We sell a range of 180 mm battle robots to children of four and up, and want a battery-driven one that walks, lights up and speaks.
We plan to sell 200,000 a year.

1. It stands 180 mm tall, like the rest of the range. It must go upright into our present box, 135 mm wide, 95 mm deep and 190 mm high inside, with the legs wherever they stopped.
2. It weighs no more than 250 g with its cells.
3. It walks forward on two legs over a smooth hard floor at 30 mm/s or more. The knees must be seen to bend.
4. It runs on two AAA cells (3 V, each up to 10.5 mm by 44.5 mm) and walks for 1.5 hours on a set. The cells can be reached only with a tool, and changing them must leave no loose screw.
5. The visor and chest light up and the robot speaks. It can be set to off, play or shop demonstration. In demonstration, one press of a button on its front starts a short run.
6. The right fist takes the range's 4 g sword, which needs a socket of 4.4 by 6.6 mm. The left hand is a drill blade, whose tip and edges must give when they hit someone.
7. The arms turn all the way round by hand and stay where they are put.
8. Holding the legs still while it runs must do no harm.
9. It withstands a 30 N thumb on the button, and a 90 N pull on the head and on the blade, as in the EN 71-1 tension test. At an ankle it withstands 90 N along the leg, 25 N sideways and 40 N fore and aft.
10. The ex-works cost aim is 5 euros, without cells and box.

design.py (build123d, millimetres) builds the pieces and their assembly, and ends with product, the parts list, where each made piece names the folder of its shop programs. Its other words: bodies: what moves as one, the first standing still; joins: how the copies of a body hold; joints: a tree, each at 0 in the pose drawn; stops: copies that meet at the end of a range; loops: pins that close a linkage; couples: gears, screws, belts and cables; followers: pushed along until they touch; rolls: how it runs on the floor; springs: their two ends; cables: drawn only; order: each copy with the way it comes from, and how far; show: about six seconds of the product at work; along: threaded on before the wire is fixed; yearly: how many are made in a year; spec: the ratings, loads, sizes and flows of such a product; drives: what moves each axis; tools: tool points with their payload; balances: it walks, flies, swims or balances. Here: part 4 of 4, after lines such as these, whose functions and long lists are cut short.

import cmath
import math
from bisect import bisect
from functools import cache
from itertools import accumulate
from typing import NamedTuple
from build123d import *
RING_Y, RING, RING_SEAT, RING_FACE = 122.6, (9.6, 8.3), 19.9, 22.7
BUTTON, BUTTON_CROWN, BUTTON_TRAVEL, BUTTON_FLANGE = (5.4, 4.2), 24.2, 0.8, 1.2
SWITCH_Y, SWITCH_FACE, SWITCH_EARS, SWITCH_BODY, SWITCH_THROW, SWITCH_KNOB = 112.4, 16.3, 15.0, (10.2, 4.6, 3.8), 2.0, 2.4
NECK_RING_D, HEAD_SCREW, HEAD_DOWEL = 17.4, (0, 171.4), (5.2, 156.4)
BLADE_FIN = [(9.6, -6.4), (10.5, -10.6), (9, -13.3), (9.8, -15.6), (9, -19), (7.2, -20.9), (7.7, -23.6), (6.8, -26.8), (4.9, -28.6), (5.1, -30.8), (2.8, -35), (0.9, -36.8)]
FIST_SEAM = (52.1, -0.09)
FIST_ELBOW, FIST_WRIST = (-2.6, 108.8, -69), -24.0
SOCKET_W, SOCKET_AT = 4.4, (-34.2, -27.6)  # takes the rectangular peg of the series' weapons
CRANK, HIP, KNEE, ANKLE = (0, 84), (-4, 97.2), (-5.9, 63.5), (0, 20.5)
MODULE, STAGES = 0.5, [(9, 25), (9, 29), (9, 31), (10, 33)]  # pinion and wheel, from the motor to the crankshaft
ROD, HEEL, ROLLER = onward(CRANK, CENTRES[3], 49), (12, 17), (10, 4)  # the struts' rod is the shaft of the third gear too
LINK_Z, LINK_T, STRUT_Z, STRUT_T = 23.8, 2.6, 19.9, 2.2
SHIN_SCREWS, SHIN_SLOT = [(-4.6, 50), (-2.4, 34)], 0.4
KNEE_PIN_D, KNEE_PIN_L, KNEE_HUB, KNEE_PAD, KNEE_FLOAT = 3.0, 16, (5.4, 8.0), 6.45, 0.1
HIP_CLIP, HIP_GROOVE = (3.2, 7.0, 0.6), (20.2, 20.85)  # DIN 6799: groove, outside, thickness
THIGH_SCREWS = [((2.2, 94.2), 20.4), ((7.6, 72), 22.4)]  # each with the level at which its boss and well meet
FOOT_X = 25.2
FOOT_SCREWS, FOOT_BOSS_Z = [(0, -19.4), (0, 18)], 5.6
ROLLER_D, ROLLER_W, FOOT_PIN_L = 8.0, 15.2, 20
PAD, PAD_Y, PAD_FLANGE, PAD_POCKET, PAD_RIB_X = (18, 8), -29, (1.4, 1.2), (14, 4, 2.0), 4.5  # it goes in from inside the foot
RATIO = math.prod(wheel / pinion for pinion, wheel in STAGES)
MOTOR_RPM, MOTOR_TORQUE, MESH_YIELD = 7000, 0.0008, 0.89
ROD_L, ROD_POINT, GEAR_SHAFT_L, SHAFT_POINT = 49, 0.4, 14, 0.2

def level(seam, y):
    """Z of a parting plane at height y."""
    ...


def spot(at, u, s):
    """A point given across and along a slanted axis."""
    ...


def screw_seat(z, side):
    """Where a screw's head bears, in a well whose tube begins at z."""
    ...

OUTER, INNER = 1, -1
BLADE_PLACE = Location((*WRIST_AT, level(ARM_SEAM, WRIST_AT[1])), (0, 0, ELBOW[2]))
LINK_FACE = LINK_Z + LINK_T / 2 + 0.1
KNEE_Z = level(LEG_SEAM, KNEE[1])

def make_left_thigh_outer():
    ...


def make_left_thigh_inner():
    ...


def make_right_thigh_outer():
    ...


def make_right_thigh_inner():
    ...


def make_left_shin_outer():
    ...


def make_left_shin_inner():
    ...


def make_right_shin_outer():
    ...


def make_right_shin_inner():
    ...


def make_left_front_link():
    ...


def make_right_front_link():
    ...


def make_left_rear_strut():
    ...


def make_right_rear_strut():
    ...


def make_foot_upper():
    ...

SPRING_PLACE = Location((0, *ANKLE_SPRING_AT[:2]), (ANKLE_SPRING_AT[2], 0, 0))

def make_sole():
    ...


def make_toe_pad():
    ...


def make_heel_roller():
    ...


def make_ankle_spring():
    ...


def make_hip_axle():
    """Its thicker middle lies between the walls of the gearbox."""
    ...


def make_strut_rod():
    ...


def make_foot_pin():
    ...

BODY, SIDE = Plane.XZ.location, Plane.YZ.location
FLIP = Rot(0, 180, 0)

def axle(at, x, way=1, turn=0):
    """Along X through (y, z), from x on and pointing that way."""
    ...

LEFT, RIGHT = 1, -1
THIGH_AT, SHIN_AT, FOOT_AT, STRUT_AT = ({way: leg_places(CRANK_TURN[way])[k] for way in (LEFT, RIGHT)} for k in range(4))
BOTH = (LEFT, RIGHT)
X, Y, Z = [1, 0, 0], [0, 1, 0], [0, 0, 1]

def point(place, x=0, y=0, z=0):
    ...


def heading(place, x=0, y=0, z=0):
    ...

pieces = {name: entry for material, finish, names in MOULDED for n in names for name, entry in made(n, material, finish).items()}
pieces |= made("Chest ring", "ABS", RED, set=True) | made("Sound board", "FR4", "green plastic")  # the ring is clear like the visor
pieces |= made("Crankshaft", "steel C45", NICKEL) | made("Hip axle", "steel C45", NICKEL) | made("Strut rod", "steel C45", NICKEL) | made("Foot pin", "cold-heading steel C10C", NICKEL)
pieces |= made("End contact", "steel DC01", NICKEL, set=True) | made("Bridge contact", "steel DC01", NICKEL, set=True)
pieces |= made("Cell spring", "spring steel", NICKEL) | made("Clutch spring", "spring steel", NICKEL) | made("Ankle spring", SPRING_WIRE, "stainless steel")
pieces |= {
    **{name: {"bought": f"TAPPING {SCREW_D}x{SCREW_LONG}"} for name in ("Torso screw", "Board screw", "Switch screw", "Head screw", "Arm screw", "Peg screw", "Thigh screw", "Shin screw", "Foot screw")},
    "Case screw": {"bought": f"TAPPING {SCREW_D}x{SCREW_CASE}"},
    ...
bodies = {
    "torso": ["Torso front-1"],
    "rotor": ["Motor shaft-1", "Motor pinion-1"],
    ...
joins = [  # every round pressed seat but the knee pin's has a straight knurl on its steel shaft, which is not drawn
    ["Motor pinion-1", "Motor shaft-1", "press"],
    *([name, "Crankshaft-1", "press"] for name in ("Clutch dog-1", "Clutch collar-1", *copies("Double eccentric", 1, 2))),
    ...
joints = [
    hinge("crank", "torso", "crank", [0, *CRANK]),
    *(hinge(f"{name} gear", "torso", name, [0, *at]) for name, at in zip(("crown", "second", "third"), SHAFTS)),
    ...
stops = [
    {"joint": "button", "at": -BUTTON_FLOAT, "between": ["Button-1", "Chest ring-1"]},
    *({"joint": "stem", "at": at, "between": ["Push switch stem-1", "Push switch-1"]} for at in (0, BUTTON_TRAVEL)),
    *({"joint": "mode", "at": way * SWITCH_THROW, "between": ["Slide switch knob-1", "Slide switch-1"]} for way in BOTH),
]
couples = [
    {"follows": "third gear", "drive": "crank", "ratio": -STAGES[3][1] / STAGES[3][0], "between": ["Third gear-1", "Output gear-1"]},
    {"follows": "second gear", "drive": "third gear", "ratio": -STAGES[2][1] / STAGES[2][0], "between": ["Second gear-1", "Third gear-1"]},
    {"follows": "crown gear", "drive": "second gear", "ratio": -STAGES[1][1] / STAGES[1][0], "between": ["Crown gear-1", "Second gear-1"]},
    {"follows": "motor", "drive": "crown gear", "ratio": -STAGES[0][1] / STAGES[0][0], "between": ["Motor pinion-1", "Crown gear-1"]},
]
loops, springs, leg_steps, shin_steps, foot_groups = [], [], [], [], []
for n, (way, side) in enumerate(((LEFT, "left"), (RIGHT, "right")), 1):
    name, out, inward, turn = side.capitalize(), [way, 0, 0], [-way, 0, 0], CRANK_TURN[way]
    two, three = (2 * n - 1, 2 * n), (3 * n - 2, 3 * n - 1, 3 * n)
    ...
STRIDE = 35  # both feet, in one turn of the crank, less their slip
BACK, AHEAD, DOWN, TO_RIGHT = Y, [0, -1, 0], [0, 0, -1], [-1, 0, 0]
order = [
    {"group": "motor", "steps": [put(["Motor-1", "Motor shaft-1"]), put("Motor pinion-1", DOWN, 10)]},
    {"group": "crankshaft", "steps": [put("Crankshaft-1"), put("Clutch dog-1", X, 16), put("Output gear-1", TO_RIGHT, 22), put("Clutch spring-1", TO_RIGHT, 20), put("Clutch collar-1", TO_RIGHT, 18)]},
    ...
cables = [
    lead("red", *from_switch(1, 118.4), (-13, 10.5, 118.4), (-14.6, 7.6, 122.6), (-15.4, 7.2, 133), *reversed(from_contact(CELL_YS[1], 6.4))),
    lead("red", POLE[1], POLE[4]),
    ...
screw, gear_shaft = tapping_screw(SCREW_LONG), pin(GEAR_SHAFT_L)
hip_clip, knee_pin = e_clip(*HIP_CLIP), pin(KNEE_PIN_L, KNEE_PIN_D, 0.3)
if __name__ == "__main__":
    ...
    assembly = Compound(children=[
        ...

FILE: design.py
        axle(ROD, -ROD_L / 2) * make_strut_rod(),  # Strut rod-1
        axle(HIP, 0) * make_hip_axle(),  # Hip axle-1
        *[axle(HIP, way * HIP_GROOVE[0], way, -90) * hip_clip for way in BOTH],  # Hip clip
        THIGH_AT[LEFT] * SIDE * make_left_thigh_outer(),  # Left thigh outer-1
        THIGH_AT[LEFT] * SIDE * make_left_thigh_inner(),  # Left thigh inner-1
        THIGH_AT[RIGHT] * SIDE * make_right_thigh_outer(),  # Right thigh outer-1
        THIGH_AT[RIGHT] * SIDE * make_right_thigh_inner(),  # Right thigh inner-1
        *[THIGH_AT[way] * axle(at, way * screw_seat(z, OUTER), way) * screw for way in BOTH for at, z in THIGH_SCREWS],  # Thigh screw
        SHIN_AT[LEFT] * axle((0, 0), LINK_Z) * make_left_front_link(),  # Left front link-1
        SHIN_AT[RIGHT] * axle((0, 0), -LINK_Z) * make_right_front_link(),  # Right front link-1
        *[SHIN_AT[way] * axle(KNEE, way * (KNEE_Z - KNEE_PIN_L / 2), way) * knee_pin for way in BOTH],  # Knee pin
        STRUT_AT[LEFT] * axle((0, 0), STRUT_Z) * make_left_rear_strut(),  # Left rear strut-1
        STRUT_AT[RIGHT] * axle((0, 0), -STRUT_Z) * make_right_rear_strut(),  # Right rear strut-1
        SHIN_AT[LEFT] * SIDE * make_left_shin_outer(),  # Left shin outer-1
        SHIN_AT[LEFT] * SIDE * make_left_shin_inner(),  # Left shin inner-1
        SHIN_AT[RIGHT] * SIDE * make_right_shin_outer(),  # Right shin outer-1
        SHIN_AT[RIGHT] * SIDE * make_right_shin_inner(),  # Right shin inner-1
        *[SHIN_AT[way] * axle(at, way * screw_seat(LINK_FACE, OUTER), way) * screw for way in BOTH for at in SHIN_SCREWS],  # Shin screw
        *[FOOT_AT[way] * Pos(way * FOOT_X, 0, 0) * make_sole() for way in BOTH],  # Sole
        *[FOOT_AT[way] * Pos(way * FOOT_X, 0, 0) * make_foot_upper() for way in BOTH],  # Foot upper
        *[FOOT_AT[way] * Pos(way * FOOT_X, PAD_Y, 0) * make_toe_pad() for way in BOTH],  # Toe pad
        *[FOOT_AT[way] * axle(ROLLER, way * FOOT_X) * make_heel_roller() for way in BOTH],  # Heel roller
        *[FOOT_AT[way] * Pos(way * FOOT_X, 0, 0) * SPRING_PLACE * make_ankle_spring() for way in BOTH],  # Ankle spring
        *[FOOT_AT[way] * axle(at, way * (FOOT_X - FOOT_PIN_L / 2), way) * make_foot_pin() for way in BOTH for at in (ANKLE, HEEL, ROLLER)],  # Foot pin
        *[FOOT_AT[way] * Pos(way * FOOT_X + x, y, screw_seat(FOOT_BOSS_Z, -1)) * FLIP * screw for way in BOTH for x, y in FOOT_SCREWS],  # Foot screw
    ])

product = {
    "name": "Walking light-and-sound toy robot",
    "yearly": 200000,
    "pieces": pieces,
    "bodies": bodies,
    "joins": joins,
    "joints": joints,
    "stops": stops,
    "loops": loops,
    "springs": springs,
    "couples": couples,
    "followers": [{"joint": "stem", "between": ["Push switch stem-1", "Button-1"], "toward": -1}],
    # The peak is the torque at which the clutch slips; the motor's own stall would give more.
    "drives": [{"joint": "crank", "by": ["Motor-1", "Motor shaft-1"], "rated": round(MOTOR_TORQUE * RATIO * MESH_YIELD ** len(STAGES), 3), "peak": 0.07, "speed": round(6 * MOTOR_RPM / RATIO)}],
    "tools": [{"on": "Fist outer-1", "at": [-level(FIST_SEAM, 100), *spot(FIST_ELBOW, -4, sum(SOCKET_AT) / 2)], "payload_kg": 0.004}],
    "balances": True,
    "rolls": {"along": AHEAD, "wheels": [["left roller", "Heel roller-1"], ["right roller", "Heel roller-2"]]},
    "cables": cables,
    "order": order,
    "show": [
        {"move": {"mode": SWITCH_THROW, "button": BUTTON_TRAVEL}, "seconds": 0.4},
        {"move": {"button": 0}, "light": True, "seconds": 0.3},
        {"move": {"right shoulder": -50, "left shoulder": -70}, "seconds": 1},
        {"move": {"crank": 1440, "roll": 4 * STRIDE}, "seconds": 3.5, "steady": True},
        {"move": {"right shoulder": 0, "left shoulder": 0}, "seconds": 1},
    ],
    "spec": {
        "size": [110, None, 180], "grams": 211, "volts": 3, "watts": 1.3, "run_hours": 1.5,
        "loads": [  # a child's thumb on the button, and the tension test of EN 71-1 on what a child can grip
            {"on": "Button-1", "newtons": 30, "way": Y, "at": [0, -BUTTON_CROWN, RING_Y]},
            {"on": "Head front-1", "newtons": 90, "way": Z, "at": [0, 0, HEAD_SCREW[1]]},
            {"on": "Blade-1", "newtons": 90, "way": heading(SIDE * BLADE_PLACE, y=-1), "at": point(SIDE * BLADE_PLACE, y=BLADE_FIN[4][1])},
            # a child who pulls a foot, spreads the legs or scissors them
            *({"on": "Sole-2", "newtons": newtons, "way": way, "at": [-FOOT_X, *ANKLE]} for newtons, way in ((90, DOWN), (25, TO_RIGHT), (40, AHEAD))),
        ],
    },
}
